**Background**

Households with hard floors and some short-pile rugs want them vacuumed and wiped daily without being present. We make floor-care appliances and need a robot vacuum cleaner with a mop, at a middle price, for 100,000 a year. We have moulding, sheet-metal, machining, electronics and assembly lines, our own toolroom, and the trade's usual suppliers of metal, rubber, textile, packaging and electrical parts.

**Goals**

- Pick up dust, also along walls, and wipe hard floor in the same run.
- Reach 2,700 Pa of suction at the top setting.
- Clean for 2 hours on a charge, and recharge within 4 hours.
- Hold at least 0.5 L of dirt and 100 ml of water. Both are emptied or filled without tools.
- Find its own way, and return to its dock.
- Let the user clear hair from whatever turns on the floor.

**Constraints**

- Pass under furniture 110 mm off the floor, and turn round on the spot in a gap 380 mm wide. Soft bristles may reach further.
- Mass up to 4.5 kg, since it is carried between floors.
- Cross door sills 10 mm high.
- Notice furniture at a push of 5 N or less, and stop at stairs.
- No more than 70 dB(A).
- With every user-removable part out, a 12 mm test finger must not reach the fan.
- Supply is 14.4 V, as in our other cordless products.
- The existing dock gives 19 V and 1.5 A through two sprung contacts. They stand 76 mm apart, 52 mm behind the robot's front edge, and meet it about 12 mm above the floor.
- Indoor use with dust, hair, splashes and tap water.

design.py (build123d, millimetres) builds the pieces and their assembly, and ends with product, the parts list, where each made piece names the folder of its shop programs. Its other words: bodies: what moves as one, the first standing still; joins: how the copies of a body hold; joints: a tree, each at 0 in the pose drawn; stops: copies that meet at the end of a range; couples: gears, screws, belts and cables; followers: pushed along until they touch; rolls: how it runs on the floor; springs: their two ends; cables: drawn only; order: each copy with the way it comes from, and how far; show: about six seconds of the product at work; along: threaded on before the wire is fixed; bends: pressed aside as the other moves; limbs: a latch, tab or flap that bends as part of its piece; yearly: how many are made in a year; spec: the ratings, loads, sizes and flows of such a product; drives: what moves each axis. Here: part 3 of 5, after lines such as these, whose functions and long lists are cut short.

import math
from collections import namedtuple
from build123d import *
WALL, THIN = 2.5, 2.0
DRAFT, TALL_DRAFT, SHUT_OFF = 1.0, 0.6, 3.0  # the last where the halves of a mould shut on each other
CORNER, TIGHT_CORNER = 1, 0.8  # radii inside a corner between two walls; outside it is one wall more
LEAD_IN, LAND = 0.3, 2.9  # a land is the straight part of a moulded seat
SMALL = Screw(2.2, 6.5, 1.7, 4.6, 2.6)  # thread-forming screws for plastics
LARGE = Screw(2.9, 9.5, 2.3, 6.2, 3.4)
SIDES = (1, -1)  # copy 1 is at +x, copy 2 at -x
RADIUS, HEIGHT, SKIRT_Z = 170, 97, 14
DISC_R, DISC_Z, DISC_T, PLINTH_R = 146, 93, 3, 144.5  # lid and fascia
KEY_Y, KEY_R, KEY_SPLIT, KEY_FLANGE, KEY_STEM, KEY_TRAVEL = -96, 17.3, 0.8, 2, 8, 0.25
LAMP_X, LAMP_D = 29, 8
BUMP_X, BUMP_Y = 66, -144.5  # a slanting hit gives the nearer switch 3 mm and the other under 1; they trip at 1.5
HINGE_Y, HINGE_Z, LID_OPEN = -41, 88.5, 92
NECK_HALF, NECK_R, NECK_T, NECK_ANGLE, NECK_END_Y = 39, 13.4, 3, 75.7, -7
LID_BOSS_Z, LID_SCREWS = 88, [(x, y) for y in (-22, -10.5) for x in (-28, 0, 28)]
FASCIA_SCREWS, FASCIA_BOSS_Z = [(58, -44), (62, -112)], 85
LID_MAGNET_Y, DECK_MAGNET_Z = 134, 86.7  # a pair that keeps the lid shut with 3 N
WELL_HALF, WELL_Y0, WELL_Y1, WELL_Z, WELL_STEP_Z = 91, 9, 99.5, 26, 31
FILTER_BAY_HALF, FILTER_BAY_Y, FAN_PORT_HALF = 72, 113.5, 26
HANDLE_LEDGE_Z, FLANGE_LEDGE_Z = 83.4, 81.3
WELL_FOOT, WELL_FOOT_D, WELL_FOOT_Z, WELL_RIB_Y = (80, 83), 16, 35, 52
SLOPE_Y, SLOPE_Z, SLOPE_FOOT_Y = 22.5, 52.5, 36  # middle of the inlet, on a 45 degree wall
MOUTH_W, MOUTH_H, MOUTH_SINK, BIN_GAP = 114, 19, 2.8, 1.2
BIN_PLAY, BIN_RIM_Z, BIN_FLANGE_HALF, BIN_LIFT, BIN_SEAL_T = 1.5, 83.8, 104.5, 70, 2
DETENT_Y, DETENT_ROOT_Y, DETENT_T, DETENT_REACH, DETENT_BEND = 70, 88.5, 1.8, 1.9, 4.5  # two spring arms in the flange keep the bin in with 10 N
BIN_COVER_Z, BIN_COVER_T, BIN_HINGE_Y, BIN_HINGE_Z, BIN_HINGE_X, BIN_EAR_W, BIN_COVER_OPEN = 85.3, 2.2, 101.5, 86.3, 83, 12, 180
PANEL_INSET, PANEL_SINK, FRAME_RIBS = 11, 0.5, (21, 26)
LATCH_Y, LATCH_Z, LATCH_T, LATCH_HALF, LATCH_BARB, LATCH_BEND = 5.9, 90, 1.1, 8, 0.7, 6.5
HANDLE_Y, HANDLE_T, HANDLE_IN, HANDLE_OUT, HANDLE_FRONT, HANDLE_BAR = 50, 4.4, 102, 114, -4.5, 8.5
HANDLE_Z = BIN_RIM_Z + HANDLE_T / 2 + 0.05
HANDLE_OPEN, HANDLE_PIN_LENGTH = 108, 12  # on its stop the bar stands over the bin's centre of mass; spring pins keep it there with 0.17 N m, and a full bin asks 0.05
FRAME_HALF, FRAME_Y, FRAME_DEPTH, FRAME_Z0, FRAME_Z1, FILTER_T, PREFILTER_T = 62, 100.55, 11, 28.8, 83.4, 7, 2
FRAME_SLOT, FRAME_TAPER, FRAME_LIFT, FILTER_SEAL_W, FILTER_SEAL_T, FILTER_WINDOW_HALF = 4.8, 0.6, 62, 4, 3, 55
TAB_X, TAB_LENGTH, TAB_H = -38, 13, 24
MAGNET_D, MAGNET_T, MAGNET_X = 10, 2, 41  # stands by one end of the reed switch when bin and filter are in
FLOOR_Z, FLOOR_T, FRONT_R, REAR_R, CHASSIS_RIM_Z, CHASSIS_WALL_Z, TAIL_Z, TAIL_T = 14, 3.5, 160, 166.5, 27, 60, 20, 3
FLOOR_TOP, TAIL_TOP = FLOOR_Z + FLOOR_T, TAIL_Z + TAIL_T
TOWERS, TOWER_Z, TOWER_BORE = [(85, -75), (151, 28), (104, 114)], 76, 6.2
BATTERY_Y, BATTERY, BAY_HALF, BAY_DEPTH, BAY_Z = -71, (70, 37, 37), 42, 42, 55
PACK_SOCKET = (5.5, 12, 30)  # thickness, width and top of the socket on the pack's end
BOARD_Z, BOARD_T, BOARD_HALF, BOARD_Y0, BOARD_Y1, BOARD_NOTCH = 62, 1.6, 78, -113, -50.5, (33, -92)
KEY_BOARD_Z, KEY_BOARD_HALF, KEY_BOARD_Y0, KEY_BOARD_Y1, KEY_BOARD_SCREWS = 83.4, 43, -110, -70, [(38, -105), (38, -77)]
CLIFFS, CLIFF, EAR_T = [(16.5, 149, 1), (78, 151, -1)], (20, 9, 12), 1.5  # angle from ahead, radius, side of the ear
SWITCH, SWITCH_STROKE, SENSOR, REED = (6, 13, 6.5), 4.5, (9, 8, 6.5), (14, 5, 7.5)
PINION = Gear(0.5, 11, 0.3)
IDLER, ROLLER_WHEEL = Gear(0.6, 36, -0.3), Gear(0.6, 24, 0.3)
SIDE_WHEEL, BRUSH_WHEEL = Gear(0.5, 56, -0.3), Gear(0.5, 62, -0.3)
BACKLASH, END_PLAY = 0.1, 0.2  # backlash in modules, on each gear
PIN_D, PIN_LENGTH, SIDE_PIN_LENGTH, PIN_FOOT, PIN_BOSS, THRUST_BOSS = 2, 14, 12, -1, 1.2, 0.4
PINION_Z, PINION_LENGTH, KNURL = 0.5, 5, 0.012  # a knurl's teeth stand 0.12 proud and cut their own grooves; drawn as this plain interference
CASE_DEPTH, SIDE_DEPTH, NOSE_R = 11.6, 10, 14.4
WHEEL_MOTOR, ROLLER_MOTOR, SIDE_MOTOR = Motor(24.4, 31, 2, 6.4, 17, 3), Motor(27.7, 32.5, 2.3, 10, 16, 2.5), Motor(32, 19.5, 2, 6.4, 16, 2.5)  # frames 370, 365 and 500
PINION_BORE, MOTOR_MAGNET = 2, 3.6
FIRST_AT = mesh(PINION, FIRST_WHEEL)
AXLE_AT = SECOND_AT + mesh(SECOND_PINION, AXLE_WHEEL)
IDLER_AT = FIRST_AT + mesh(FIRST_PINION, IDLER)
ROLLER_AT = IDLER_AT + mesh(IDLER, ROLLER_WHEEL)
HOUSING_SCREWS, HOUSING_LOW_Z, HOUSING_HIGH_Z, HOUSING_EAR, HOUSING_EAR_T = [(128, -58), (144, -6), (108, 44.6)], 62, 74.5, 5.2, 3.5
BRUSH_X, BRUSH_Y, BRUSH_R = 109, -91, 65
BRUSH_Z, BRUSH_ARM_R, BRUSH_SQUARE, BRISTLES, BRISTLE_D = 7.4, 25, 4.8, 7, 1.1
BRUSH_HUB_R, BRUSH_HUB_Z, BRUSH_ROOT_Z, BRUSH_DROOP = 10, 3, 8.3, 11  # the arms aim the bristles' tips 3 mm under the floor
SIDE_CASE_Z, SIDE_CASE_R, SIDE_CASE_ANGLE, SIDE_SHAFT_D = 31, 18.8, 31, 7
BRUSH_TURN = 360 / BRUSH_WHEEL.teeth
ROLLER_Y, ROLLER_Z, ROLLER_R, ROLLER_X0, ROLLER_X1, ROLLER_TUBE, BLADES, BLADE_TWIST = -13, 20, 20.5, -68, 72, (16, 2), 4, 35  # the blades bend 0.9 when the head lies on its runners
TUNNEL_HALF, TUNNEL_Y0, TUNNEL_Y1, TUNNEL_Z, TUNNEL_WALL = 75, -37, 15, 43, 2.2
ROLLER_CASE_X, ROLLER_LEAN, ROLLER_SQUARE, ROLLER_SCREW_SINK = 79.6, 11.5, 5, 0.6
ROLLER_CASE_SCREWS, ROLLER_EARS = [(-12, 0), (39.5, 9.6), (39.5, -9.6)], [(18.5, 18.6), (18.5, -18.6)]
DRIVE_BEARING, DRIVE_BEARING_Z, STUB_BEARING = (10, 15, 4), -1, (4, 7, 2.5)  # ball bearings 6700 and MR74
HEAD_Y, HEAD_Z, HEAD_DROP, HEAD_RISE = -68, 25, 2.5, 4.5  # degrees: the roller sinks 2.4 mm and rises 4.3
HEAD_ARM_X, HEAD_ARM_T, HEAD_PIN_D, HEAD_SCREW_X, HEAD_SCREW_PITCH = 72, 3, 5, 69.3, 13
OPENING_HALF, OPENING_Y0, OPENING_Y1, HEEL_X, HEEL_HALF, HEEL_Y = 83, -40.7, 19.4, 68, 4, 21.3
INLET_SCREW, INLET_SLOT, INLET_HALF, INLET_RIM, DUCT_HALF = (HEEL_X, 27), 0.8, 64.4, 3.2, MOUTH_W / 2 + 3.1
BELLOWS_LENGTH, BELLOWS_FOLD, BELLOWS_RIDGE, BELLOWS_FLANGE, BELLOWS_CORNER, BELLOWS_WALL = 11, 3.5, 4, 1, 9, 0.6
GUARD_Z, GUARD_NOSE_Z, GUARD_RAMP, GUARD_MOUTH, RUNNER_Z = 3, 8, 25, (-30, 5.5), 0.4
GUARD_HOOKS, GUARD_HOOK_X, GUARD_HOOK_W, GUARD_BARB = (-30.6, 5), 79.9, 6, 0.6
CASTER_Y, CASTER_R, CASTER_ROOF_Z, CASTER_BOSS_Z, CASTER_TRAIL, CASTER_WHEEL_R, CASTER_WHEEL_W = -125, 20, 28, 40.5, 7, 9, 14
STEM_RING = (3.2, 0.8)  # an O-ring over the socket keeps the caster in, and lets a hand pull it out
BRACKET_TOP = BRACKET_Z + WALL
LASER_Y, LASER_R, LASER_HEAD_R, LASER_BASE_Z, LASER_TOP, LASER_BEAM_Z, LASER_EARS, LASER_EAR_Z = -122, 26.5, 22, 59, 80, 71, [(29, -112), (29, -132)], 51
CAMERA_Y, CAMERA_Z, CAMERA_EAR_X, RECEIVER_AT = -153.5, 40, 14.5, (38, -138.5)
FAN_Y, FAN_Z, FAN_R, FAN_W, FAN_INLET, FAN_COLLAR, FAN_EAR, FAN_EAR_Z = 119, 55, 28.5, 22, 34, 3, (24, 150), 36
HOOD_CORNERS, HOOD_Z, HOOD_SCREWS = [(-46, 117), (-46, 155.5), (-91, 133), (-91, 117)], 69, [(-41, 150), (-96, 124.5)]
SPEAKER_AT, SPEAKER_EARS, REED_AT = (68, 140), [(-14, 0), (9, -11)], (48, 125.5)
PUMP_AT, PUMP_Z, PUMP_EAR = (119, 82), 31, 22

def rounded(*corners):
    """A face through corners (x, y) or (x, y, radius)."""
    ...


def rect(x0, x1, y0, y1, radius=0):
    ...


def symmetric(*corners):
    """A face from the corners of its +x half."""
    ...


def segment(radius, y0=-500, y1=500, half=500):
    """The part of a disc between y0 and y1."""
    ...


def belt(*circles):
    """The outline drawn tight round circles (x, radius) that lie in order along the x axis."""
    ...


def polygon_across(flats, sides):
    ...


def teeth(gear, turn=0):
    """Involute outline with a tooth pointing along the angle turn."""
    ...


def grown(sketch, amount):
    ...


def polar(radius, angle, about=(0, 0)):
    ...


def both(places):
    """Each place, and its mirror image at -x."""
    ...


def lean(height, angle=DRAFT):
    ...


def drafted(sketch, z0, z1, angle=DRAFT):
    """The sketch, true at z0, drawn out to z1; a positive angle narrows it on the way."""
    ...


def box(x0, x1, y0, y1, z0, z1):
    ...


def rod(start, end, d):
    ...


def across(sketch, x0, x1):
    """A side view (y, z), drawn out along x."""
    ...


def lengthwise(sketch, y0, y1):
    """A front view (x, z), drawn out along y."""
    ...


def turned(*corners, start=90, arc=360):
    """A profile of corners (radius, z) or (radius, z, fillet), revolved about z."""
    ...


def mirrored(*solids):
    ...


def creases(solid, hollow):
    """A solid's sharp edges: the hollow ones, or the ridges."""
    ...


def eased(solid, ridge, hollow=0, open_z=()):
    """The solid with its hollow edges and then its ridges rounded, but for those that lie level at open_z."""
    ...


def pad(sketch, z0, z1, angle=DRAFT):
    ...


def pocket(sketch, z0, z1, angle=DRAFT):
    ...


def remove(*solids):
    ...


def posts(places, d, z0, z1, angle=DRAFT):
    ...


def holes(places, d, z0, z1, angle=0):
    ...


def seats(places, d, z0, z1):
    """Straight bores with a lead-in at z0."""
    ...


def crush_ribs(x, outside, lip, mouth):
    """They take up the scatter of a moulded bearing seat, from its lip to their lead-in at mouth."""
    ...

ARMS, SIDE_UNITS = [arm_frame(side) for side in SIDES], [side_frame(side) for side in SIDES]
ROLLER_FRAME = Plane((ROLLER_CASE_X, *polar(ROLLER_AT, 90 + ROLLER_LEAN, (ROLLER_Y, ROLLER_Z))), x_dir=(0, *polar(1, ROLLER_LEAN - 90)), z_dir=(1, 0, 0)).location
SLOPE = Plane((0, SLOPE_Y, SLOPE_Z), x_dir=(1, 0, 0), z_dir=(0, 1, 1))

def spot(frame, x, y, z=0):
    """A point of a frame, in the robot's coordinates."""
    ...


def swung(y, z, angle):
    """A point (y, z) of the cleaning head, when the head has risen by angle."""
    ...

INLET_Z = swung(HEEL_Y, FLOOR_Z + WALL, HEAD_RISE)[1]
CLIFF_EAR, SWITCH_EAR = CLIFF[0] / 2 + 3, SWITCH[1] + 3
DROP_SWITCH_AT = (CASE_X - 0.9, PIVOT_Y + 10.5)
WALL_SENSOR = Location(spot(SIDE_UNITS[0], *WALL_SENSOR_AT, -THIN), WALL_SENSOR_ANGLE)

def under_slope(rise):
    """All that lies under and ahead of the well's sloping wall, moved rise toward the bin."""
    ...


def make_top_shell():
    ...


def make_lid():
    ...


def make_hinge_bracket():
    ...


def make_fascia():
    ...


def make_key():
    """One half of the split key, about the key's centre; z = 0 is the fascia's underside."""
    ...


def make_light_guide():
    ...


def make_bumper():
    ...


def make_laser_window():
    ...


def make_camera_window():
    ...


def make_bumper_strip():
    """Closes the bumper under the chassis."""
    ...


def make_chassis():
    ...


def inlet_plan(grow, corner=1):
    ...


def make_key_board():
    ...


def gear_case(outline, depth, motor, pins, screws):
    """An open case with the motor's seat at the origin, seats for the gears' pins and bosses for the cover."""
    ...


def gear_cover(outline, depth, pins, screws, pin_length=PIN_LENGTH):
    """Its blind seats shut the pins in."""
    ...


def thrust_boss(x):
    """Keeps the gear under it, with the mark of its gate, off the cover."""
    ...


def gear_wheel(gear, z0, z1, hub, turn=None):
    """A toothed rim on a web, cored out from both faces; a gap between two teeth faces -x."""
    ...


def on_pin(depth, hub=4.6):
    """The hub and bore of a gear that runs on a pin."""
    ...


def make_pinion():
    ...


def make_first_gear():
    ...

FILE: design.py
def make_side_gear():
    with BuildPart() as gear:
        gear_wheel(SIDE_WHEEL, 1.2, 4.2, 7.4)
        pad(teeth(PINION), 4.2, SIDE_DEPTH - 0.4, 0)
        on_pin(SIDE_DEPTH, 4.2)
    return gear.part


def make_brush_gear():
    """The last gear, with the brush's shaft moulded on."""
    neck, end = SIDE_CASE_Z - 11.4, SIDE_CASE_Z - BRUSH_Z + 0.6
    with BuildPart() as gear:
        gear_wheel(BRUSH_WHEEL, 5.2, 9, 9.6)
        add(turned((0, -1.8), (2.2, -1.8), (2.5, -1.5), (2.5, END_PLAY), (2.9, END_PLAY), (3, 6), (4.5, 6), (4.5, SIDE_DEPTH - END_PLAY), (SIDE_SHAFT_D / 2 + 0.1, SIDE_DEPTH - END_PLAY), (SIDE_SHAFT_D / 2, neck), (0, neck)))
        pad(polygon_across(BRUSH_SQUARE, 4), neck, end, TALL_DRAFT)
        holes([(0, 0)], 2.8, -1.8, end - 7.5, TALL_DRAFT)
        holes([(0, 0)], SMALL.pilot, end, end - 6.2)
    return gear.part


def make_felt_washer():
    with BuildPart() as washer:
        posts([(0, 0)], 14, 0, 1, 0)
        holes([(0, 0)], SIDE_SHAFT_D + 0.2, 0, 1)
    return washer.part


def on_arm(radius):
    """A point on the axis of a brush's arm."""
    return Vector(radius, 0, BRUSH_ROOT_Z - lean(radius - BRUSH_HUB_R, BRUSH_DROOP))


def tuft_root():
    return rod(on_arm(BRUSH_ARM_R - 9), on_arm(BRUSH_ARM_R + 1.6), 2.6)


def make_brush_hub():
    top, web = 11.1, BRUSH_Z - 0.6
    with BuildPart() as hub:
        add(turned((0, web - 1.8), (2.6, web - 1.8), (2.7, BRUSH_HUB_Z), (7, BRUSH_HUB_Z, 1), (BRUSH_HUB_R, BRUSH_ROOT_Z), (9.6, top), (7.6, top), (7.4, BRUSH_Z - 0.4), (5, BRUSH_Z - 0.4), (4.8, top), (0, top)))
        arm = (rod(on_arm(8.2), on_arm(BRUSH_ARM_R + 1), 4.7) & box(8, BRUSH_ARM_R, -4, 4, 0, top)).cut(tuft_root())
        add([Rot(0, 0, 120 * k) * arm for k in range(3)])
        pocket(polygon_across(BRUSH_SQUARE + 0.2, 4), top, web, TALL_DRAFT)
        holes([(0, 0)], SMALL.clear, web, web - 1.8)
    return hub.part


def make_tuft():
    """Straight nylon bristles that fan out; they are drawn as the floor bends them."""
    with BuildPart() as tuft:
        add(tuft_root())
        for k in range(BRISTLES):
            spread = 2 * k / (BRISTLES - 1) - 1
            start, tip = on_arm(BRUSH_ARM_R + 1.25) + Vector(0, 0.75 * spread, 0.4 * (-1) ** k), Vector(BRUSH_R - 1.5 * spread**2, 4.2 * spread, BRISTLE_D / 2)
            way = on_arm(tip.X) + Vector(0, tip.Y, 0) - start
            add(Solid.sweep(Face(Wire.make_circle(BRISTLE_D / 2, Plane(start, z_dir=way))), Edge.make_tangent_arc(start, way, tip)))
    return tuft.part


def roller_case_plan():
    return belt((0, 15), (IDLER_AT, 15), (ROLLER_AT, 10.7))


def make_roller_case():
    with BuildPart() as case:
        gear_case(roller_case_plan(), CASE_DEPTH, ROLLER_MOTOR, (FIRST_AT, IDLER_AT), ROLLER_CASE_SCREWS)
        add([drafted(rect(x - 3.2, x + 3.2, *sorted((y * 0.7, y * 1.16)), 2.5), -THIN, 0, 0) for x, y in ROLLER_EARS])
        holes(ROLLER_EARS, SMALL.clear, -THIN, 0)
        # The sealed bearing shuts the dirt out; it goes in from inside
        _, outside, width = DRIVE_BEARING
        mouth = DRIVE_BEARING_Z + width
        posts([(ROLLER_AT, 0)], outside + 4.2, 0, mouth)
        holes([(ROLLER_AT, 0)], outside - 1.4, -THIN, DRIVE_BEARING_Z)
        holes([(ROLLER_AT, 0)], outside + 0.1, DRIVE_BEARING_Z, mouth, -TALL_DRAFT)
        crush_ribs(ROLLER_AT, outside, DRIVE_BEARING_Z, DRIVE_BEARING_Z + LAND + 0.8)
    return case.part


def make_roller_cover():
    with BuildPart() as cover:
        gear_cover(roller_case_plan(), CASE_DEPTH, (FIRST_AT, IDLER_AT), ROLLER_CASE_SCREWS)
        holes(ROLLER_CASE_SCREWS, SMALL.boss + 3, CASE_DEPTH + THIN, CASE_DEPTH + THIN - ROLLER_SCREW_SINK)
        _, outside, width = STUB_BEARING
        lip = CASE_DEPTH + width
        posts([(ROLLER_AT, 0)], outside + 4.2, CASE_DEPTH + THIN, lip + 0.8)
        holes([(ROLLER_AT, 0)], outside - 1, lip, lip + 0.8)
        holes([(ROLLER_AT, 0)], outside + 0.1, lip, CASE_DEPTH)
        crush_ribs(ROLLER_AT, outside, lip, CASE_DEPTH)
        thrust_boss(IDLER_AT)
    return cover.part


def make_idler_gear():
    with BuildPart() as gear:
        gear_wheel(IDLER, 6.2, CASE_DEPTH - THRUST_BOSS - END_PLAY, 7.6)
        posts([(0, 0)], 5, 6.2, PIN_BOSS + END_PLAY)
        on_pin(CASE_DEPTH - THRUST_BOSS)
    return gear.part


def make_roller_gear():
    """The last gear, with the square socket that drives the roller; it runs in a ball bearing at each end."""
    r, stub, shoulder, top, end = DRIVE_BEARING[0] / 2, STUB_BEARING[0] / 2, DRIVE_BEARING_Z + DRIVE_BEARING[2], CASE_DEPTH - END_PLAY, CASE_DEPTH + STUB_BEARING[2]
    with BuildPart() as gear:
        pad(teeth(ROLLER_WHEEL), 5.8, CASE_DEPTH - 0.5, 0)
        add(turned((0, -THIN), (r - 0.4, -THIN), (r - 0.1, LEAD_IN - THIN), (r, shoulder - LAND), (r, shoulder), (r + 0.6, shoulder), (r + 0.7, 5.8), (stub + 0.4, 5.8), (stub + 0.4, top), (stub, top), (stub, end - LEAD_IN), (stub - LEAD_IN, end), (0, end)))
        pocket(polygon_across(ROLLER_SQUARE + 0.5, 4), -THIN, shoulder + 1.5, DRAFT)
        remove(turned((stub + 0.5, 6.4), (r - 0.2, 6.4), (r - 0.1, top), (stub + 0.4, top)))
    return gear.part


# Roller, along z from the middle of the robot

def make_roller_tube():
    d, wall = ROLLER_TUBE
    with BuildPart() as tube:
        posts([(0, 0)], d, ROLLER_X0, ROLLER_X1, 0)
        holes([(0, 0)], d - 2 * wall, ROLLER_X0, ROLLER_X1)
    return tube.part


def make_roller_blades():
    """A rubber sleeve with blades in a V, which sweep toward the middle."""
    r, middle = ROLLER_TUBE[0] / 2, (ROLLER_X0 + ROLLER_X1) / 2
    blade = Pos(0, 0, middle) * rounded((r + 0.8, -1.1), (ROLLER_R, -0.6), (ROLLER_R, 0.6), (r + 0.8, 1.1)).face()
    half = Solid.extrude_linear_with_rotation(blade, (0, 0, middle), (0, 0, ROLLER_X1 - middle - 1), BLADE_TWIST)
    with BuildPart() as blades:
        posts([(0, 0)], 2 * r + 3.6, ROLLER_X0, ROLLER_X1, 0)
        add([Rot(0, 0, 360 / BLADES * k + (90 - BLADE_TWIST) / 2) * part for k in range(BLADES) for part in (half, half.mirror(Plane.XY.offset(middle)))])
        holes([(0, 0)], 2 * r, ROLLER_X0, ROLLER_X1)
    return blades.part


def roller_plug():
    """A hollow plug for the tube with a flange that keeps hair out; z = 0 is the tube's end."""
    r = ROLLER_TUBE[0] / 2 - ROLLER_TUBE[1] - 0.03
    add(turned((0, 0), (r - 2, 0), (r - 1.8, -8), (r - LEAD_IN - 0.1, -8), (r - 0.08, -8 + LEAD_IN), (r, -LAND), (r, 0), (11, 0), (11, 1.8), (0, 1.8)))


def make_roller_drive_end():
    reach = ROLLER_CASE_X + 2.5 - ROLLER_X1
    with BuildPart() as end:
        roller_plug()
        pad(polygon_across(ROLLER_SQUARE, 4), reach, 1.8, -TALL_DRAFT)
        holes([(0, 0)], 2.2, 0, reach - 1.5)
    return end.part


def make_roller_idle_end():
    with BuildPart() as end:
        roller_plug()
        posts([(0, 0)], 5.6, 1.8, 4.4)
        holes([(0, 0)], 3 - 2 * KNURL, 4.4, -0.1)
    return end.part


def make_roller_cap():
    """The bearing of the idle end; its flats sit in the tunnel's slot. z = 0 faces the roller."""
    with BuildPart() as cap:
        posts([(0, 0)], 14, 0, 1.6, 0)
        pad(segment(5.5, half=4.4), 1.6, 7.5, TALL_DRAFT)
        seats([(0, 0)], 3.2, 0, 6)
    return cap.part


def tunnel_section(grow):
    return rounded((TUNNEL_Y0 - grow, FLOOR_Z), (TUNNEL_Y0 + 0.5 - grow, TUNNEL_Z + grow, 22 + grow), (TUNNEL_Y1 - 0.5 + grow, TUNNEL_Z + grow, 16 + grow), (TUNNEL_Y1 + grow, FLOOR_Z))


def mouth_edge(along, out=0):
    """A point (y, z) on the inlet frame's mouth, so far up the slope from its middle."""
    return tuple(SLOPE.from_local_coords((0, -along, out - MOUTH_SINK)))[1:]


def duct_edge(along):
    """The same on the duct's mouth, at the other end of the bellows."""
    return mouth_edge(along, -THIN - BELLOWS_LENGTH)


def duct_parts():
    """The duct's room in two parts: what is seen from below, and what is seen through the mouth."""
    low, high, sill = duct_edge(-MOUTH_H / 2), duct_edge(MOUTH_H / 2), (TUNNEL_Y1 - 0.2, 24)
    front = across(rounded((TUNNEL_Y1 - 1, 21), sill, high, (-8, TUNNEL_Z - 1), (-8, 21)), -70, 70) & drafted(rect(-MOUTH_W / 2 - 0.4, MOUTH_W / 2 + 0.4, -40, 40), FLOOR_Z, 70, TALL_DRAFT)
    rear = across(rounded(sill, low, (low[0], 54), (high[0] - 0.2, 54), high), -70, 70) & drafted(rect(-MOUTH_W / 2 - 0.8, MOUTH_W / 2 + 0.8, -40, 40), 54, FLOOR_Z, SHUT_OFF)
    return front, rear


def duct_back():
    """Side view of the duct's rear wall, outside."""
    return (TUNNEL_Y1 + 2, 23.5), duct_edge(-MOUTH_H / 2 - INLET_RIM)


def tunnel_slots(reach=4):
    """Notches in the end walls, for the drive and for the bearing cap."""
    notch = lambda half: rounded((ROLLER_Y - half - 0.5, FLOOR_Z - 1), (ROLLER_Y - half + 0.1, ROLLER_Z + 5.6, 3), (ROLLER_Y + half - 0.1, ROLLER_Z + 5.6, 3), (ROLLER_Y + half + 0.5, FLOOR_Z - 1))
    return [across(notch(5.6), TUNNEL_HALF - 2, TUNNEL_HALF + reach), across(notch(4.3), -TUNNEL_HALF - reach, -TUNNEL_HALF + 2)]


def roller_ears():
    return [spot(ROLLER_FRAME, *at)[1:] for at in ROLLER_EARS]


def head_arm_plan():
    return drafted(rect(HEAD_ARM_X, HEAD_ARM_X + HEAD_ARM_T, HEAD_Y - 10, 0), FLOOR_Z, TUNNEL_Z, TALL_DRAFT)

def head_arm_underside():
    """From the tunnel's rim to the nose; its level stretch lands on the chassis when the head hangs free."""
    rest = swung(OPENING_Y0, FLOOR_TOP, HEAD_DROP)[1]
    return [(TUNNEL_Y0 - TUNNEL_WALL, FLOOR_Z), (OPENING_Y0 + 0.9, rest), (OPENING_Y0 - 2, rest), (HEAD_Y + 4, HEAD_Z), (HEAD_Y - 4, HEAD_Z)]


def make_roller_tunnel():
    face, end, ledge = ROLLER_CASE_X - THIN, TUNNEL_HALF + TUNNEL_WALL, FLOOR_Z + WALL
    plan = lambda half: drafted(rect(-half, half, -60, 60), FLOOR_Z, 70, TALL_DRAFT)
    with BuildPart() as tunnel:
        add(across(tunnel_section(TUNNEL_WALL), -90, 90) & plan(end))
        duct = rounded(*duct_back(), duct_edge(MOUTH_H / 2 + INLET_RIM), (-11, TUNNEL_Z), (-11, 24.5))
        add(across(duct, -70, 70) & plan(DUCT_HALF))
        # Trailing arms with their pins, and heels that end the rise
        arm = rounded(*head_arm_underside(), (HEAD_Y - 3.8, HEAD_Z + 4.4, 3), (TUNNEL_Y0 + 4, HEAD_Z + 4.4), (TUNNEL_Y0 + 4, FLOOR_Z))
        pin = along_x(HEAD_ARM_X + HEAD_ARM_T - 0.2, HEAD_Y, HEAD_Z, -1) * turned((0, 0), (HEAD_PIN_D / 2, 0), (HEAD_PIN_D / 2, 6.6), (HEAD_PIN_D / 2 - 0.5, 7.1), (0, 7.1))
        add(mirrored(across(arm, HEAD_ARM_X - 1, end) & head_arm_plan(), pin, box(HEEL_X - HEEL_HALF, HEEL_X + HEEL_HALF, TUNNEL_Y1, HEEL_Y, FLOOR_Z, ledge)))
        # Lugs for the gear case, and loops for the guard's hooks
        for y, z in roller_ears():
            pad(rect(face - 4.8, face - 0.7, y - 2.6, y + 2.6), FLOOR_Z, z + 2.7, TALL_DRAFT)
            add(rod((face - 3, y, z), (face, y, z), 4.2))
        half = GUARD_HOOK_W / 2 + 0.4
        add(mirrored(*[box(end - 1, GUARD_HOOK_X + THIN, y - half - 1.6, y + half + 1.6, FLOOR_Z, ledge).cut(box(end + 0.2, GUARD_HOOK_X, y - half, y + half, FLOOR_Z, ledge)) for y in GUARD_HOOKS]))
        remove(eased(across(tunnel_section(0), -90, 90) & plan(TUNNEL_HALF), CORNER, open_z=[FLOOR_Z]))
        remove(*duct_parts(), *tunnel_slots())
        remove(*[rod((face - 6, y, z), (face, y, z), SMALL.pilot) for y, z in roller_ears()])
    return tunnel.part


def make_head_cap():
    """Shuts a pin of the cleaning head in its saddle."""
    with BuildPart() as cap:
        pad(rect(-2.4, 2.4, -HEAD_SCREW_PITCH / 2 - 3, HEAD_SCREW_PITCH / 2 + 3, 2), 0, THIN, 0)
        holes([(0, way * HEAD_SCREW_PITCH / 2) for way in SIDES], SMALL.clear, 0, THIN)
    return cap.part


def inlet_span(half):
    return drafted(rect(-half, half, 0, 50), INLET_Z, 70, SHUT_OFF)


def inlet_cheek():
    """Side view of the inlet frame, from its foot up the front and down the slope."""
    reach, front = MOUTH_H / 2 + INLET_RIM, OPENING_Y1 + 0.2
    high, low = mouth_edge(reach, -THIN), mouth_edge(-reach)
    return (front, INLET_Z), (front - 0.4, sum(high) - front + 0.4), high, mouth_edge(reach), low, (low[0] + 1.1, INLET_Z)


def make_inlet_frame():
    """Holds the gasket still under the bin while the head floats; the head's heels rise against its feet."""
    reach, (x, y), foot = MOUTH_H / 2 + INLET_RIM, INLET_SCREW, INLET_Z + 3
    (front, _), _, high, *_ = inlet_cheek()
    room = rounded((0, INLET_Z), (0, sum(high)), mouth_edge(-reach, -THIN), mouth_edge(-reach, 5), (40, INLET_Z))
    with BuildPart() as frame:
        add(across(rounded(*inlet_cheek()), -70, 70) & inlet_span(INLET_HALF))
        remove(across(room, -70, 70) & inlet_span(INLET_HALF - 1.9))
        remove(SLOPE * drafted(rect(-MOUTH_W / 2 + 3.4, MOUTH_W / 2 - 3.4, -MOUTH_H / 2, MOUTH_H / 2), -MOUTH_SINK, -MOUTH_SINK - THIN, 0))
        # Horns that lead the bin's inlet on to the gasket
        base, top = (mouth_edge(-8, -0.5), mouth_edge(0.5, -0.5)), sum(mouth_edge(0, MOUTH_SINK + BIN_GAP + THIN - 0.5))
        horn = rounded(*base, (base[1][0] + 0.6, top - base[1][0] - 0.6, 1), (base[0][0] - 0.8, top - base[0][0] + 0.8, 2))
        add(mirrored(across(horn, 50, 60) & drafted(rect(MOUTH_W / 2 - 3.2, MOUTH_W / 2 - 1.5, 0, 50), 42, 62, TALL_DRAFT)))
        add(mirrored(drafted(rect(INLET_HALF - 1, x + 5, front, y + 4.6), INLET_Z, foot, 0)))
        # A round seat on one boss, and a slot on the other, which takes up the scatter of their distance
        seat, slot = LARGE.boss + 0.25, lambda width: rect(-x - (width + INLET_SLOT) / 2, -x + (width + INLET_SLOT) / 2, y - width / 2, y + width / 2, width / 2 - 0.1)
        seats([INLET_SCREW], seat, INLET_Z, INLET_Z + 1)
        holes([INLET_SCREW], LARGE.clear, INLET_Z, foot)
        pocket(slot(seat), INLET_Z, INLET_Z + 1, 0)
        pocket(slot(seat + 2 * LEAD_IN), INLET_Z, INLET_Z + LEAD_IN, 45)
        pocket(slot(LARGE.clear), INLET_Z, foot, 0)
    return frame.part


def bellows_plan(grow):
    """The bore in the bellows' flanges, short enough for the ridge to clear the inlet frame's cheeks."""
    x, y = MOUTH_W / 2 + 1 - BELLOWS_RIDGE + grow, MOUTH_H / 2 + 1 + grow
    return rect(-x, x, -y, y, BELLOWS_CORNER + grow)


def bellows_fold(grow):
    """Two folds and the ridge between them: their room at grow = 0, their outside at BELLOWS_WALL."""
    middle, half = BELLOWS_LENGTH / 2, BELLOWS_LENGTH / 2 - BELLOWS_FLANGE
    slope = (2 * BELLOWS_FOLD + BELLOWS_RIDGE) / half
    angle, waist = math.degrees(math.atan(slope)), half - BELLOWS_FOLD / slope
    return [drafted(bellows_plan(out + grow * math.hypot(1, slope)), middle + way * root, middle + way * waist, angle) for way in SIDES for out, root in ((0, half), (BELLOWS_RIDGE, 0))]


def make_inlet_bellows():
    """Two thin folds, which the head's weight draws out, between flanges that are bonded to the duct and to the inlet frame."""
    with BuildPart() as bellows:
        add(bellows_fold(BELLOWS_WALL))
        remove(*bellows_fold(0))
        for z in (0, BELLOWS_LENGTH - BELLOWS_FLANGE):
            pad(inlet_plan(INLET_RIM, 4), z, z + BELLOWS_FLANGE, 0)
            pocket(bellows_plan(0), z, z + BELLOWS_FLANGE, 0)
    return bellows.part


def guard_side(bottom, inset=0):
    """Side view of the guard, a boat with a ramp at each end, down to bottom."""
    nose = GUARD_NOSE_Z + inset / math.cos(math.radians(GUARD_RAMP)) - lean(inset, GUARD_RAMP)
    run, upright = (nose - bottom) / math.tan(math.radians(GUARD_RAMP)), 0.1 if inset else -0.1
    end = lambda y, way: [(y, FLOOR_Z), (y + way * upright, nose), (y + way * run, bottom)]
    return rounded(*end(TUNNEL_Y0 - TUNNEL_WALL + inset, 1), *reversed(end(TUNNEL_Y1 + TUNNEL_WALL - inset, -1)))


def hook_span(y):
    """A hook of the guard at y, seen from the side, which tapers to its tip."""
    half = GUARD_HOOK_W / 2 + 0.6
    return drafted(rect(TUNNEL_HALF, GUARD_HOOK_X + 8, y - half, y + half), 0, FLOOR_Z + WALL + 4, SHUT_OFF)


def under_barbs():
    """Leaves each barb a 45 degree ramp, so that the guard pulls off by hand."""
    x, ledge = GUARD_HOOK_X, FLOOR_Z + WALL
    front = rounded((x - 0.2, 0), (x, ledge - 0.05), (x + GUARD_BARB + 0.1, ledge + GUARD_BARB + 0.05), (x + 3, ledge + GUARD_BARB + 0.05), (x + 4, 0))
    return mirrored(*[lengthwise(front, y - 8, y + 8) & hook_span(y) for y in GUARD_HOOKS])


def make_roller_guard():
    end, plate, ledge, x = TUNNEL_HALF + TUNNEL_WALL + 0.2, GUARD_Z + THIN, FLOOR_Z + WALL, GUARD_HOOK_X
    hull, room = across(guard_side(GUARD_Z), -90, 90), across(guard_side(plate, THIN), -90, 90)
    with BuildPart() as guard:
        add(hull & drafted(rect(-end, end, -60, 60), 0, FLOOR_Z))
        remove(eased(room & drafted(rect(-TUNNEL_HALF - 0.2, TUNNEL_HALF + 0.2, -60, 60), FLOOR_Z, 0), CORNER, open_z=[FLOOR_Z]))
        pocket(rect(ROLLER_X0 - 1, ROLLER_X1 + 1, *GUARD_MOUTH, 1), GUARD_NOSE_Z, 0, 0)
        # Runners on which the head rides over rugs and sills, and the pad under the bearing cap
        add(mirrored(across(guard_side(RUNNER_Z), TUNNEL_HALF, end - 0.2).cut(hull)))
        pad(rect(-end + 0.4, -TUNNEL_HALF - 0.3, ROLLER_Y - 3, ROLLER_Y + 3), FLOOR_Z, ROLLER_Z - 5.55)
        # Tongues that stand in the tunnel's corners and take the drag
        for y, way in ((TUNNEL_Y0, 1), (TUNNEL_Y1, -1)):
            tongue = lambda start, reach: rect(TUNNEL_HALF - 7, TUNNEL_HALF + reach, *sorted((y + way * start, y + way * 1.6)), 0.6)
            add(mirrored(drafted(tongue(-0.8, 0.8), FLOOR_Z, plate, -DRAFT) & hull, drafted(tongue(0.2, -0.2), FLOOR_Z, ledge, 3)))
        # Four spring hooks on outriggers
        hook = rounded((x - 1.6, 0), (x + GUARD_BARB + 0.1, 0), (x + GUARD_BARB + 0.1, ledge + GUARD_BARB + 0.05), (x - 0.1, ledge + 3.5), (x - 1.25, ledge + 3.5))
        above = hull.fuse(box(-90, 90, TUNNEL_Y0, TUNNEL_Y1, FLOOR_Z, TUNNEL_Z))
        for y in GUARD_HOOKS:
            add(mirrored(lengthwise(hook, y - 8, y + 8) & hook_span(y) & above, (hull & hook_span(y) & box(end - 1, x, -60, 60, 0, FLOOR_Z)).cut(room)))
        remove(*under_barbs())
    return guard.part


def make_floor_lip():
    """Trails behind the roller, and is pressed on to the floor by the head's weight."""
    with BuildPart() as lip:
        pad(rect(ROLLER_X0, ROLLER_X1, 0, GUARD_Z + THIN, 1), 0, 1, 0)
    return lip.part


# Bin

def bin_plan():
    return rect(-WELL_HALF + BIN_PLAY, WELL_HALF - BIN_PLAY, WELL_Y0 + BIN_PLAY, WELL_Y1 - BIN_PLAY, 8)


def bin_tub(inset, rails=0):
    """The bin's outside at inset = 0, its room at THIN; rails: how far the block for the filter frame stands out behind."""
    sump = rect(-FILTER_BAY_HALF + 2, FILTER_BAY_HALF - 2, WELL_Y0 + 12, WELL_Y1 - BIN_PLAY + rails)
    down = lambda plan, z: drafted(grown(plan, -inset), BIN_RIM_Z, z + inset)
    tub = down(bin_plan(), WELL_FOOT_Z + 0.3).fuse(down(sump, WELL_Z + 0.3)).cut(under_slope(BIN_GAP + inset))
    return eased(tub, CORNER + THIN - inset, CORNER + inset, [BIN_RIM_Z])


def frame_slot(reach=10):
    """The T slot in which the filter frame slides down; its taper draws the frame's seal on to the bin."""
    y = WELL_Y1 - BIN_PLAY
    plan = symmetric((FRAME_HALF + 4.6, y), (FRAME_HALF + 4.6, y + FRAME_SLOT), (FRAME_HALF + 1, y + FRAME_SLOT), (FRAME_HALF + 1, y + reach))
    return eased(drafted(plan, BIN_RIM_Z, FRAME_Z0, FRAME_TAPER), TIGHT_CORNER, open_z=[BIN_RIM_Z])


def filter_window(y0, y1):
    return Plane.XZ * drafted(rect(-FILTER_WINDOW_HALF, FILTER_WINDOW_HALF, FRAME_Z0 + 8, FRAME_Z1 - 7, 3), -y1, -y0)


def bin_inlet():
    return drafted(rect(-MOUTH_W / 2 + 1, MOUTH_W / 2 - 1, SLOPE_Y - 4.2, SLOPE_Y + 7.4, 2), SLOPE_Z + 15, SLOPE_Z - 12, TALL_DRAFT)


def bin_pin_holes(end):
    """The seats of the handle's and the cover's pins at +x, drawn out to x = end."""
    return [rod((x, y, z), (end, y, z), PIN_D - KNURL) for x, y, z in ((HANDLE_IN - 6.2, HANDLE_Y, HANDLE_Z), (BIN_HINGE_X, BIN_HINGE_Y, BIN_HINGE_Z))]


def make_bin():
    y, rim = WELL_Y1 - BIN_PLAY, BIN_RIM_Z
    with BuildPart() as part:
        add(bin_tub(0, FRAME_SLOT + 2.6))
        pad(symmetric((BIN_FLANGE_HALF, 1.1, 14), (BIN_FLANGE_HALF, 93.3, 5), (89.5, 107.4, 3)), rim, FLANGE_LEDGE_Z, 0)
        fillet(creases(part.part, hollow=True), CORNER)
        remove(bin_tub(THIN), frame_slot())
        remove(filter_window(y - 5, y + 1), bin_inlet())
        # Slot for the cover's latch
        pocket(rect(-LATCH_HALF - 0.5, LATCH_HALF + 0.5, LATCH_Y - 0.1, LATCH_Y + 2.8), rim, FLANGE_LEDGE_Z, 0)
        remove(across(rounded((LATCH_Y - 0.7, rim), (LATCH_Y - 0.1, rim - 0.9), (LATCH_Y - 0.1, rim)), -LATCH_HALF - 0.5, LATCH_HALF + 0.5))
        # Detents: an arm freed from each side of the flange, with a ramped nose
        edge, back = BIN_FLANGE_HALF, BIN_FLANGE_HALF - DETENT_T
        slit = rounded((edge + 1, DETENT_Y), (back, DETENT_Y), (back, DETENT_ROOT_Y, 0.9), (back - 2.2, DETENT_ROOT_Y, 0.9), (back - 2.2, DETENT_Y - 1.4), (edge + 1, DETENT_Y - 1.4))
        nose = rounded((back, FLANGE_LEDGE_Z), (edge, FLANGE_LEDGE_Z), (edge + DETENT_REACH, rim - 0.2), (edge + DETENT_REACH, rim + 0.1), (edge + 0.4, rim + 1.6), (back, rim + 1.6))
        remove(*mirrored(drafted(slit, rim, FLANGE_LEDGE_Z, 0)))
        add(mirrored(lengthwise(nose, DETENT_Y, DETENT_Y + 5) & drafted(rect(back, edge + 5, DETENT_Y, DETENT_Y + 5), FLANGE_LEDGE_Z, rim + 2)))
        # Lugs of the handle with their stops, and lugs of the cover
        add(mirrored(drafted(rect(HANDLE_IN - 7.3, HANDLE_IN - 0.3, HANDLE_Y - 2.7, HANDLE_Y + 2.7), rim, HANDLE_Z + 2.6)))
        top = HANDLE_Z + 6
        face = lambda z: (HANDLE_Y + HANDLE_T / 2 / math.sin(math.radians(HANDLE_OPEN)) + lean(z - HANDLE_Z, HANDLE_OPEN - 90), z)
        foot = face(HANDLE_Z - 0.7)
        buttress = across(rounded((foot[0], rim), foot, face(top), (face(top)[0] + 2.4, top), (face(top)[0] + 9, rim)), HANDLE_IN - 2, BIN_FLANGE_HALF + 1)
        add(mirrored(buttress & drafted(rect(HANDLE_IN - 1.4, BIN_FLANGE_HALF, HANDLE_Y, HANDLE_Y + 16), rim, top + 1, TALL_DRAFT)))
        add(mirrored(drafted(rect(BIN_HINGE_X + 0.2, BIN_HINGE_X + 5.2, BIN_HINGE_Y - 2.3, BIN_HINGE_Y + 2.3), rim, BIN_HINGE_Z + 2.3)))
        remove(*mirrored(*bin_pin_holes(HANDLE_IN)))
    return part.part


def latch_section():
    """A hairpin: a stiff post on the cover, and a spring leg that hangs from it."""
    under, back, post, top = FLANGE_LEDGE_Z - 0.1, LATCH_Y + LATCH_T, WELL_Y0 - 0.6, LATCH_Z + 1.6
    return rounded((LATCH_Y + 0.2, top, 1), (LATCH_Y, under), (LATCH_Y - 0.1 - LATCH_BARB, under - 0.1), (LATCH_Y + 0.55, under - 3.2), (back - 0.05, under - 3.2), (back + 0.1, LATCH_Z),
                   (post - 0.1, LATCH_Z), (post, BIN_COVER_Z), (post + 2, BIN_COVER_Z), (post + 1.8, top, 1))


def latch_span():
    """The latch, seen from ahead: it tapers both ways from its barb."""
    plan, barb = rect(-LATCH_HALF, LATCH_HALF, 0, 20), FLANGE_LEDGE_Z - 0.2
    return drafted(plan, barb, HEIGHT, SHUT_OFF).fuse(drafted(plan, barb, barb - 2.8))


def bin_cover_plan():
    return rect(-WELL_HALF - 0.8, WELL_HALF + 0.8, WELL_Y0 - 0.6, WELL_Y1 - BIN_PLAY + 0.3, 10)


def make_bin_cover():
    top = BIN_COVER_Z + BIN_COVER_T
    with BuildPart() as cover:
        pad(bin_cover_plan(), BIN_COVER_Z, top, 0)
        pocket(rect(-WELL_HALF + PANEL_INSET, WELL_HALF - PANEL_INSET, WELL_Y0 + PANEL_INSET, WELL_Y1 - PANEL_INSET, 4), top, top - PANEL_SINK, 70)
        # Hinge ears; the cover swings right over and lies on the filter frame
        y, z, r = BIN_HINGE_Y, BIN_HINGE_Z, 2.2
        ear = rounded((y - 6, BIN_COVER_Z), (y - 2.4, BIN_COVER_Z), (y - 0.7, z - r), (y + r, z - r, r - 0.02), (y + r, z + r, r - 0.02), (y - 0.7, z + r), (y - 6, top))
        plan = rect(BIN_HINGE_X - BIN_EAR_W, BIN_HINGE_X, 80, 120)
        add(mirrored(across(ear, BIN_HINGE_X - BIN_EAR_W - 1, BIN_HINGE_X + 1) & drafted(plan, BIN_COVER_Z, top + 4).fuse(drafted(plan, BIN_COVER_Z, BIN_RIM_Z))))
        remove(*mirrored(rod((BIN_HINGE_X - 6, BIN_HINGE_Y, BIN_HINGE_Z), (BIN_HINGE_X, BIN_HINGE_Y, BIN_HINGE_Z), PIN_D + 0.2)))
        add(across(latch_section(), -LATCH_HALF - 1, LATCH_HALF + 1) & latch_span())
    return cover.part


def make_bin_seal():
    with BuildPart() as seal:
        pad(grown(bin_plan(), 0.2), 0, BIN_SEAL_T, 0)
        pocket(grown(bin_plan(), -3.4), 0, BIN_SEAL_T, 0)
    return seal.part


def handle_pin_hole(end):
    """Tight on the spring pin, and wider where the punch follows it in."""
    grip = HANDLE_IN - 6.2 + HANDLE_PIN_LENGTH
    return rod((HANDLE_IN - 1, 0, 0), (grip, 0, 0), PIN_D - 0.04), rod((grip, 0, 0), (end, 0, 0), PIN_D + 0.4)


def make_bin_handle():
    """About its pins."""
    half, front = HANDLE_T / 2, HANDLE_FRONT - HANDLE_Y
    outside = rounded((-HANDLE_OUT, 0), (-HANDLE_OUT, front, 20), (HANDLE_OUT, front, 20), (HANDLE_OUT, 0))
    inside = rounded((-HANDLE_IN, 5), (-HANDLE_IN, front + HANDLE_BAR, 10), (HANDLE_IN, front + HANDLE_BAR, 10), (HANDLE_IN, 5))
    with BuildPart() as handle:
        add([drafted(outside, 0, way * half, 0) for way in SIDES])
        add(rod((-HANDLE_OUT, 0, 0), (HANDLE_OUT, 0, 0), HANDLE_T))
        remove(*[drafted(inside, 0, way * half, -2) for way in SIDES])
        remove(*mirrored(*handle_pin_hole(HANDLE_OUT)))
    return handle.part


def make_inlet_flap():
    """Glued along its upper edge: it lifts in the air stream, and keeps the dust in when the bin is out."""
    with BuildPart() as flap:
        pad(rect(-MOUTH_W / 2 - 2, MOUTH_W / 2 + 2, -13.5, 10.5, 2), 0, 0.5, 0)
    return flap.part


FRAME_HIGH = (FRAME_Z1 - FRAME_Z0) / 2
FRAME = Plane((0, FRAME_Y, FRAME_Z0 + FRAME_HIGH), x_dir=(1, 0, 0), z_dir=(0, *polar(1, FRAME_TAPER)))  # leans with its seat; its y points down
REED_MAGNET = (MAGNET_X, FRAME_HIGH - 7.7)


def frame_plan():
    return rect(-FRAME_HALF, FRAME_HALF, -FRAME_HIGH, FRAME_HIGH, 5)


def make_filter_frame():
    plan, back = frame_plan(), FRAME_DEPTH - 1.8
    middle, taper = WELL_Y1 - BIN_PLAY + FRAME_SLOT - lean(BIN_RIM_Z - FRAME.origin.Z, FRAME_TAPER) - FRAME_Y - 0.02, lean(FRAME_HIGH, 2 * FRAME_TAPER)
    with BuildPart() as frame:
        add(eased(drafted(plan, 0, FRAME_DEPTH), TIGHT_CORNER + 1.8, open_z=[0]))
        wedge = rounded((-FRAME_HIGH, 0), (FRAME_HIGH, 0), (FRAME_HIGH, middle - taper), (-FRAME_HIGH, middle + taper))
        flange = across(wedge, -70, 70) & drafted(rect(-FRAME_HALF - 3.7, FRAME_HALF + 3.7, -FRAME_HIGH, FRAME_HIGH), 0, FRAME_DEPTH)
        add(eased(flange, TIGHT_CORNER, open_z=[0]))
        remove(eased(drafted(grown(plan, -1.8), 0, back), TIGHT_CORNER, open_z=[0]))
        # Ribs that hold the filter off the back, the fan's port, the seat of the magnet and the pull tab
        add(mirrored(*[drafted(rect(22, FRAME_HALF - 1.2, y - 0.6, y + 0.6), back, FILTER_T) for y in (-10, 10)]))
        holes([(0, FRAME_Z0 + FRAME_HIGH - FAN_Z)], FAN_INLET + 2, back, FRAME_DEPTH)
        posts([REED_MAGNET], MAGNET_D + 3, back, FILTER_T)
        holes([REED_MAGNET], MAGNET_D + 0.2, FILTER_T, FILTER_T + MAGNET_T)
        root = FRAME_DEPTH - 1
        tab = rounded((-FRAME_HIGH + 1, root), (-FRAME_HIGH + 1.5, FRAME_DEPTH + TAB_LENGTH, 8), (-FRAME_HIGH + TAB_H - 0.5, FRAME_DEPTH + TAB_LENGTH, 8), (-FRAME_HIGH + TAB_H, root))
        add(across(tab, TAB_X - 2, TAB_X + 2) & drafted(rect(TAB_X - 1.1, TAB_X + 1.1, -40, 40), root, FRAME_DEPTH + TAB_LENGTH + 1))
        # Ribs on top, on which the opened cover lies
        rise = 2 * BIN_HINGE_Z - BIN_COVER_Z - BIN_COVER_T - FRAME_Z1
        add(mirrored(*[drafted(rect(x - 0.8, x + 0.8, -FRAME_HIGH - rise, -FRAME_HIGH + 1.7), 0, FRAME_DEPTH, TALL_DRAFT) for x in FRAME_RIBS]))
    return frame.part


def make_filter_seal():
    """Lies over the rim of the frame and the edge of the filter, so that no air passes either by."""
    with BuildPart() as seal:
        pad(frame_plan(), 0, FILTER_SEAL_T, 0)
        pocket(grown(frame_plan(), -FILTER_SEAL_W), 0, FILTER_SEAL_T, 0)
    return seal.part


def make_prefilter():
    with BuildPart() as foam:
        pad(grown(frame_plan(), 0.4 - FILTER_SEAL_W), 0, PREFILTER_T, 0)
    return foam.part


# Bought parts

def tapping_screw(screw):
    head, d = 1.9 * screw.d, screw.d
    with BuildPart() as part:
        add(turned((0, -screw.length), (0.1 * d, -screw.length), (d / 2, -screw.length + 0.8 * d), (d / 2, 0), (head / 2, 0), (head / 2, 0.48 * d), (0.33 * head, 0.83 * d), (0, 0.83 * d)))
        remove(*[Rot(0, 0, turn) * box(-0.45 * d, 0.45 * d, -0.1 * d, 0.1 * d, 0.35 * d, d) for turn in (0, 90)])
    return part.part


def motor_screw(d):
    """ISO 7045, M2.5 or M3, 5 long."""
    head, height = {2.5: (5, 2.1), 3: (5.6, 2.4)}[d]
    with BuildPart() as part:
        add(turned((0, -5), (0.38 * d, -5), (d / 2, 0.12 * d - 5), (d / 2, 0), (head / 2, 0), (head / 2, 0.45 * height), (0.29 * head, height), (0, height)))
    return part.part


def dowel(d, length):
    """ISO 2338."""
    r, c = d / 2, d / 10
    with BuildPart() as part:
        add(turned((0, 0), (r - c, 0), (r, c), (r, length - c), (r - c, length), (0, length)))
    return part.part


def ring(inside, outside, length):
    with BuildPart() as part:
        posts([(0, 0)], outside, 0, length, 0)
        if inside:
            holes([(0, 0)], inside, 0, length)
    return part.part


def ball_bearing(bore, outside, width):
    """The outer ring, and the inner one with its row of balls."""
    pitch, ball = (bore + outside) / 4, (outside - bore) / 4
    with BuildPart() as outer:
        add(ring(2 * pitch + 0.2, outside, width))
        with Locations((0, 0, width / 2)):
            Torus(pitch, ball / 2 + 0.03, mode=Mode.SUBTRACT)
    with BuildPart() as inner:
        add(ring(bore, 2 * pitch - 0.2, width))
        with Locations((0, 0, width / 2)):
            Torus(pitch, ball / 2)
    return outer.part, inner.part


def make_stem_ring():
    bore, cord = STEM_RING
    with BuildPart() as part:
        Torus((bore + cord) / 2, cord / 2)
    return part.part


def motor_can(motor, encoder=False):
    """A brushed motor's can; z = 0 is its mounting face."""
    d, length = motor.d, motor.length
    with BuildPart() as can:
        add(turned((0, 1.5), (motor.boss / 2, 1.5), (motor.boss / 2, 0), (d / 2, 0, 0.8), (d / 2, -length, 0.5), (3, -length), (3, -length - 1.5), (0, -length - 1.5)))
        holes([(0, way * motor.pitch / 2) for way in SIDES], motor.thread, 0, -4)
        add([box(d / 2 - 4, d / 2 - 2, way * 0.6, way * 1.1, -length, -length - 2) for way in SIDES])
        if encoder:
            posts([(0, 0)], d - 0.4, -length - 1.5, -length - 2.7, 0)
        holes([(0, 0)], motor.shaft + 0.1, 2, -length - 3)
        holes([(0, 0)], d - 2 * MOTOR_MAGNET, -4.5, -length + 2)
    return can.part


def motor_rotor(motor, encoder=False):
    with BuildPart() as rotor:
        posts([(0, 0)], motor.shaft, THIN + PINION_Z, -motor.length - (6 if encoder else 1.5), 0)
        posts([(0, 0)], PINION_BORE + KNURL, THIN + PINION_Z, THIN + PINION_Z + PINION_LENGTH, 0)
        posts([(0, 0)], motor.d - 2 * MOTOR_MAGNET - 0.8, -4.7, -motor.length + 2.2, 0)
        if encoder:
            posts([(0, 0)], 14, -motor.length - 3.8, -motor.length - 6, 0)
    return rotor.part


def eared_block(width, length, height):
    """A small sensor from y = 0 to length, with a screw ear at its back; z = 0 is its underside."""
    pad(rect(-width / 2, width / 2, 0, length, 0.6), 0, height, 0)
    pad(rect(-2.6, 2.6, length - 1, length + 5.6, 1.5), height - EAR_T, height, 0)
    holes([(0, length + 3)], SMALL.clear, height - EAR_T, height)


def make_switch():
    with BuildPart() as switch:
        eared_block(*SWITCH)
        remove(rod((0, 0, 3), (0, 9, 3), 2.7))
    return switch.part


def make_switch_plunger():
    with BuildPart() as plunger:
        add(rod((0, -SWITCH_STROKE, 3), (0, 9 - SWITCH_STROKE + 0.3, 3), 2.6))
    return plunger.part


def make_infrared_sensor():
    with BuildPart() as sensor:
        eared_block(*SENSOR)
        add([rod((x, -0.8, 3.5), (x, 0, 3.5), 3) for x in (-2, 2)])
    return sensor.part


def make_reed_switch():
    with BuildPart() as switch:
        eared_block(*REED)
    return switch.part


def make_cliff_sensor():
    length, width, height = CLIFF
    with BuildPart() as sensor:
        pad(rect(-length / 2, length / 2, -width / 2, width / 2, 1.5), 0, height, 0)
        pad(rect(-length / 2 + 1.2, length / 2 - 1.2, -3.3, 3.3, 3), 0, -2, 0)
        pad(rect(length / 2 - 1, CLIFF_EAR + 2.6, -2.6, 2.6, 1.5), height - EAR_T, height, 0)
        holes([(CLIFF_EAR, 0)], SMALL.clear, height - EAR_T, height)
    return sensor.part


def make_tact_switch():
    with BuildPart() as switch:
        pad(rect(-3, 3, -3, 3, 0.3), 0, 3.5, 0)
        holes([(0, 0)], 3.6, 3.5, 3 - KEY_TRAVEL)
    return switch.part


def make_laser_base():
    with BuildPart() as base:
        posts([(0, LASER_Y)], 2 * LASER_R, BRACKET_TOP, LASER_BASE_Z, 0)
        add(mirrored(*[drafted(rect(x - 9, x + 2.8, y - 2.8, y + 2.8, 2), LASER_EAR_Z, LASER_EAR_Z + EAR_T, 0) for x, y in LASER_EARS]))
        holes(both(LASER_EARS), SMALL.clear, LASER_EAR_Z, LASER_EAR_Z + EAR_T)
        holes([(0, LASER_Y)], 20.1, LASER_BASE_Z, LASER_BASE_Z - 8)
    return base.part


def make_laser_head():
    with BuildPart() as head:
        add(turned((0, LASER_BASE_Z - 8), (10, LASER_BASE_Z - 8), (10, LASER_BASE_Z + 1), (LASER_HEAD_R, LASER_BASE_Z + 1), (LASER_HEAD_R, LASER_TOP, 2), (0, LASER_TOP)))
        remove(rod((-7, -LASER_HEAD_R, LASER_BEAM_Z), (-7, -16, LASER_BEAM_Z), 8), rod((9, -LASER_HEAD_R, LASER_BEAM_Z), (9, -16, LASER_BEAM_Z), 5))
    return head.part


def make_camera():
    top = BRACKET_TOP + SENSOR[2]
    with BuildPart() as camera:
        pad(rect(-10.5, 10.5, CAMERA_Y - 2.6, CAMERA_Y + 4, 1), CAMERA_Z - 10, top, 0)
        pad(rect(-CAMERA_EAR_X - 2.6, CAMERA_EAR_X + 2.6, CAMERA_Y - 2.6, CAMERA_Y + 2.6, 1), top - EAR_T, top, 0)
        holes(both([(CAMERA_EAR_X, CAMERA_Y)]), SMALL.clear, top - EAR_T, top)
        add(rod((0, CAMERA_Y - 6.5, CAMERA_Z), (0, CAMERA_Y, CAMERA_Z), 9))
    return camera.part


def make_battery():
    """Four 18650 cells in a sleeve, with a keyed socket on one end."""
    (length, width, height), (thick, wide, top) = BATTERY, PACK_SOCKET
    with BuildPart() as pack:
        add(across(rect(-width / 2, width / 2, 0, height, 9.2), -length / 2, length / 2))
        pad(rect(length / 2, length / 2 + thick, -wide / 2, wide / 2), top - 12, top, 0)
    return pack.part


FAN = Plane((0, FAN_Y, FAN_Z), x_dir=(1, 0, 0), z_dir=(0, 1, 0))  # its y points down


def make_fan_housing():
    """Scroll with an axial inlet and a side outlet, and the brushless motor behind it."""
    outlet, drop = HOOD_CORNERS[0][0] - 3, FAN_Z - FAN_EAR_Z
    with BuildPart() as fan:
        posts([(0, 0)], 2 * FAN_R, 0, FAN_W, 0)
        pad(rect(outlet, 0, FAN_R - 20, FAN_R), 2, FAN_W - 1, 0)
        posts([(0, 0)], 30, FAN_W, FAN_W + 16, 0)
        x, y = FAN_EAR
        add(box(-x - 4, x + 4, drop - THIN, drop, FAN_W - 1, y - FAN_Y + 4))
        add(box(-6, 6, 13, drop, FAN_W - 1, FAN_W + 14))
        remove(*[rod((side * x, drop - 3, y - FAN_Y), (side * x, drop + 1, y - FAN_Y), LARGE.clear) for side in SIDES])
        holes([(0, 0)], 2 * FAN_R - 3, 1.5, FAN_W - 1.5)
        pocket(rect(outlet, -5, FAN_R - 18.5, FAN_R - 1.5), 3.5, FAN_W - 2.5, 0)
        posts([(0, 0)], FAN_INLET + 2.8, 0, -FAN_COLLAR, 0)
        holes([(0, 0)], FAN_INLET, -FAN_COLLAR, 2)
        holes([(0, 0)], 3.1, FAN_W - 2, FAN_W + 14)
    return fan.part


def make_fan_impeller():
    with BuildPart() as impeller:
        add(turned((0, 9), (3, 9), (7, FAN_W - 4.5), (23, FAN_W - 4.5), (23, FAN_W - 3), (1.5, FAN_W - 3), (1.5, FAN_W + 14), (0, FAN_W + 14)))
        add([Rot(0, 0, 40 * k) * drafted(rounded((10, 0), (17, 6), (18.6, 12.6), (17.8, 12.8), (16.2, 6.4), (9.5, 0.7)), 3, FAN_W - 4.5, 0) for k in range(9)])
    return impeller.part


def make_pump():
    """A small diaphragm pump, lying along y with its two nozzles up; z = 0 is under its ears."""
    with BuildPart() as pump:
        add(rod((0, -17, 4), (0, 2, 4), 20))
        add(across(rect(2, 17, -6, 14, 3), -10, 10))
        pad(rect(-3, 3, -PUMP_EAR - 3, PUMP_EAR + 3, 2), 0, EAR_T, 0)
        holes([(0, way * PUMP_EAR) for way in SIDES], SMALL.clear, 0, EAR_T)
        posts([(0, 6), (0, 13)], 3.4, 14, 20, 0)
    return pump.part


def make_speaker():
    """A boxed speaker that faces the holes in the shell; z = 0 is under its ears."""
    with BuildPart() as speaker:
        pad(Rot(0, 0, -25.6) * rect(-15, 15, -1.5, 8, 1), 0, 32, 0)
        pad(rounded((-17.5, 3.5), (-17, -3), (8, -14.5), (12.5, -12), (13, -6), (-12, 6)), 0, EAR_T, 0)
        holes(SPEAKER_EARS, SMALL.clear, 0, EAR_T)
    return speaker.part


def make_filter():
    """A pleated filter in its card frame."""
    x, y = FRAME_HALF - 2, FRAME_HIGH - 2
    with BuildPart() as part:
        pad(rect(-x, x, -y, y, 3), 0, FILTER_T, 0)
        pleat = rounded((-1.6, FILTER_T), (1.6, FILTER_T), (0, 1))
        remove(*[across(Pos(4 * k, 0) * pleat, -x + 2, x - 2) for k in range(-5, 6)])
    return part.part


def down(x, y, z):
    """A screw that is driven from above."""
    return Location((x, y, z))


def up(x, y, z):
    """A screw that is driven from below."""
    return Location((x, y, z), (180, 0, 0))


def along_x(x, y, z, way=1):
    return Plane((x, y, z), x_dir=(0, 1, 0), z_dir=(way, 0, 0)).location


def along_y(x, y, z, way=1):
    return Plane((x, y, z), x_dir=(1, 0, 0), z_dir=(0, way, 0)).location


if __name__ == "__main__":
    small, large, magnet = tapping_screw(SMALL), tapping_screw(LARGE), ring(0, MAGNET_D, MAGNET_T)
    gear_pin, pinion, first_gear = dowel(PIN_D, PIN_LENGTH), make_pinion(), make_first_gear()
    switch, plunger, infrared, tuft = make_switch(), make_switch_plunger(), make_infrared_sensor(), make_tuft()
    drive_rings, stub_rings = ball_bearing(*DRIVE_BEARING), ball_bearing(*STUB_BEARING)
    motors = [*ARMS, *SIDE_UNITS, ROLLER_FRAME]
    axles = [arm * Pos(AXLE_AT, 0, 0) for arm in ARMS]
    brushes = [Location((side * BRUSH_X, BRUSH_Y, 0), side * (SIDE_CASE_ANGLE - BRUSH_TURN) - 90) for side in SIDES]
    roller = ROLLER_FRAME * Pos(ROLLER_AT, 0, -ROLLER_CASE_X)
    switches = [*[Pos(side * BUMP_X, BUMP_Y, FLOOR_TOP) for side in SIDES], *[Pos(x, y, HOUSING_LOW_Z) for x, y in both([DROP_SWITCH_AT])]]
    sensors = [*[Pos(x, y, BRACKET_TOP) for x, y in both([RECEIVER_AT])], WALL_SENSOR]

    keys = [Location((0, KEY_Y, 0), turn) for turn in (0, 180)]
    caster = Pos(0, CASTER_Y, 0)

    def copies(piece, places):
        return [place * piece for place in places]

    assembly = Compound(children=[
        Location() * make_chassis(),  # Chassis-1
        Location() * make_top_shell(),  # Top shell-1
        *copies(large, [up(x, y, TOWER_Z - WALL) for x, y in both(TOWERS)]),  # Shell screw
        Location() * make_fascia(),  # Fascia-1
        *copies(large, [up(x, y, FASCIA_BOSS_Z - THIN) for x, y in both(FASCIA_SCREWS)]),  # Fascia screw
        *copies(make_key(), [key * Pos(0, 0, DISC_Z) for key in keys]),  # Key
        *copies(make_tact_switch(), [key * Pos(0, KEY_STEM, KEY_BOARD_Z + BOARD_T) for key in keys]),  # Key switch
        *copies(ring(0, 3.5, 2), [key * Pos(0, KEY_STEM, KEY_BOARD_Z + BOARD_T + 3) for key in keys]),  # Key switch button
        *copies(make_light_guide(), [Pos(side * LAMP_X, KEY_Y, DISC_Z) for side in SIDES]),  # Light guide
        Pos(0, 0, KEY_BOARD_Z) * make_key_board(),  # Key board-1
        *copies(small, [up(x, y, KEY_BOARD_Z) for x, y in both(KEY_BOARD_SCREWS)]),  # Key board screw
        Location() * make_lid(),  # Lid-1
        Location() * make_hinge_bracket(),  # Hinge bracket-1
        *copies(small, [up(x, y, LID_BOSS_Z - THIN) for x, y in LID_SCREWS]),  # Lid screw
        *copies(dowel(3, 16), [along_x(side * (NECK_HALF - 7), HINGE_Y, HINGE_Z, side) for side in SIDES]),  # Hinge pin
        *copies(magnet, [Pos(0, LID_MAGNET_Y, z) for z in (DISC_Z - MAGNET_T, DECK_MAGNET_Z)]),  # Lid magnet
        Location() * make_bumper(),  # Bumper-1
        Location() * make_laser_window(),  # Laser window-1
        Location() * make_camera_window(),  # Camera window-1
        Location() * make_bumper_strip(),  # Bumper strip-1
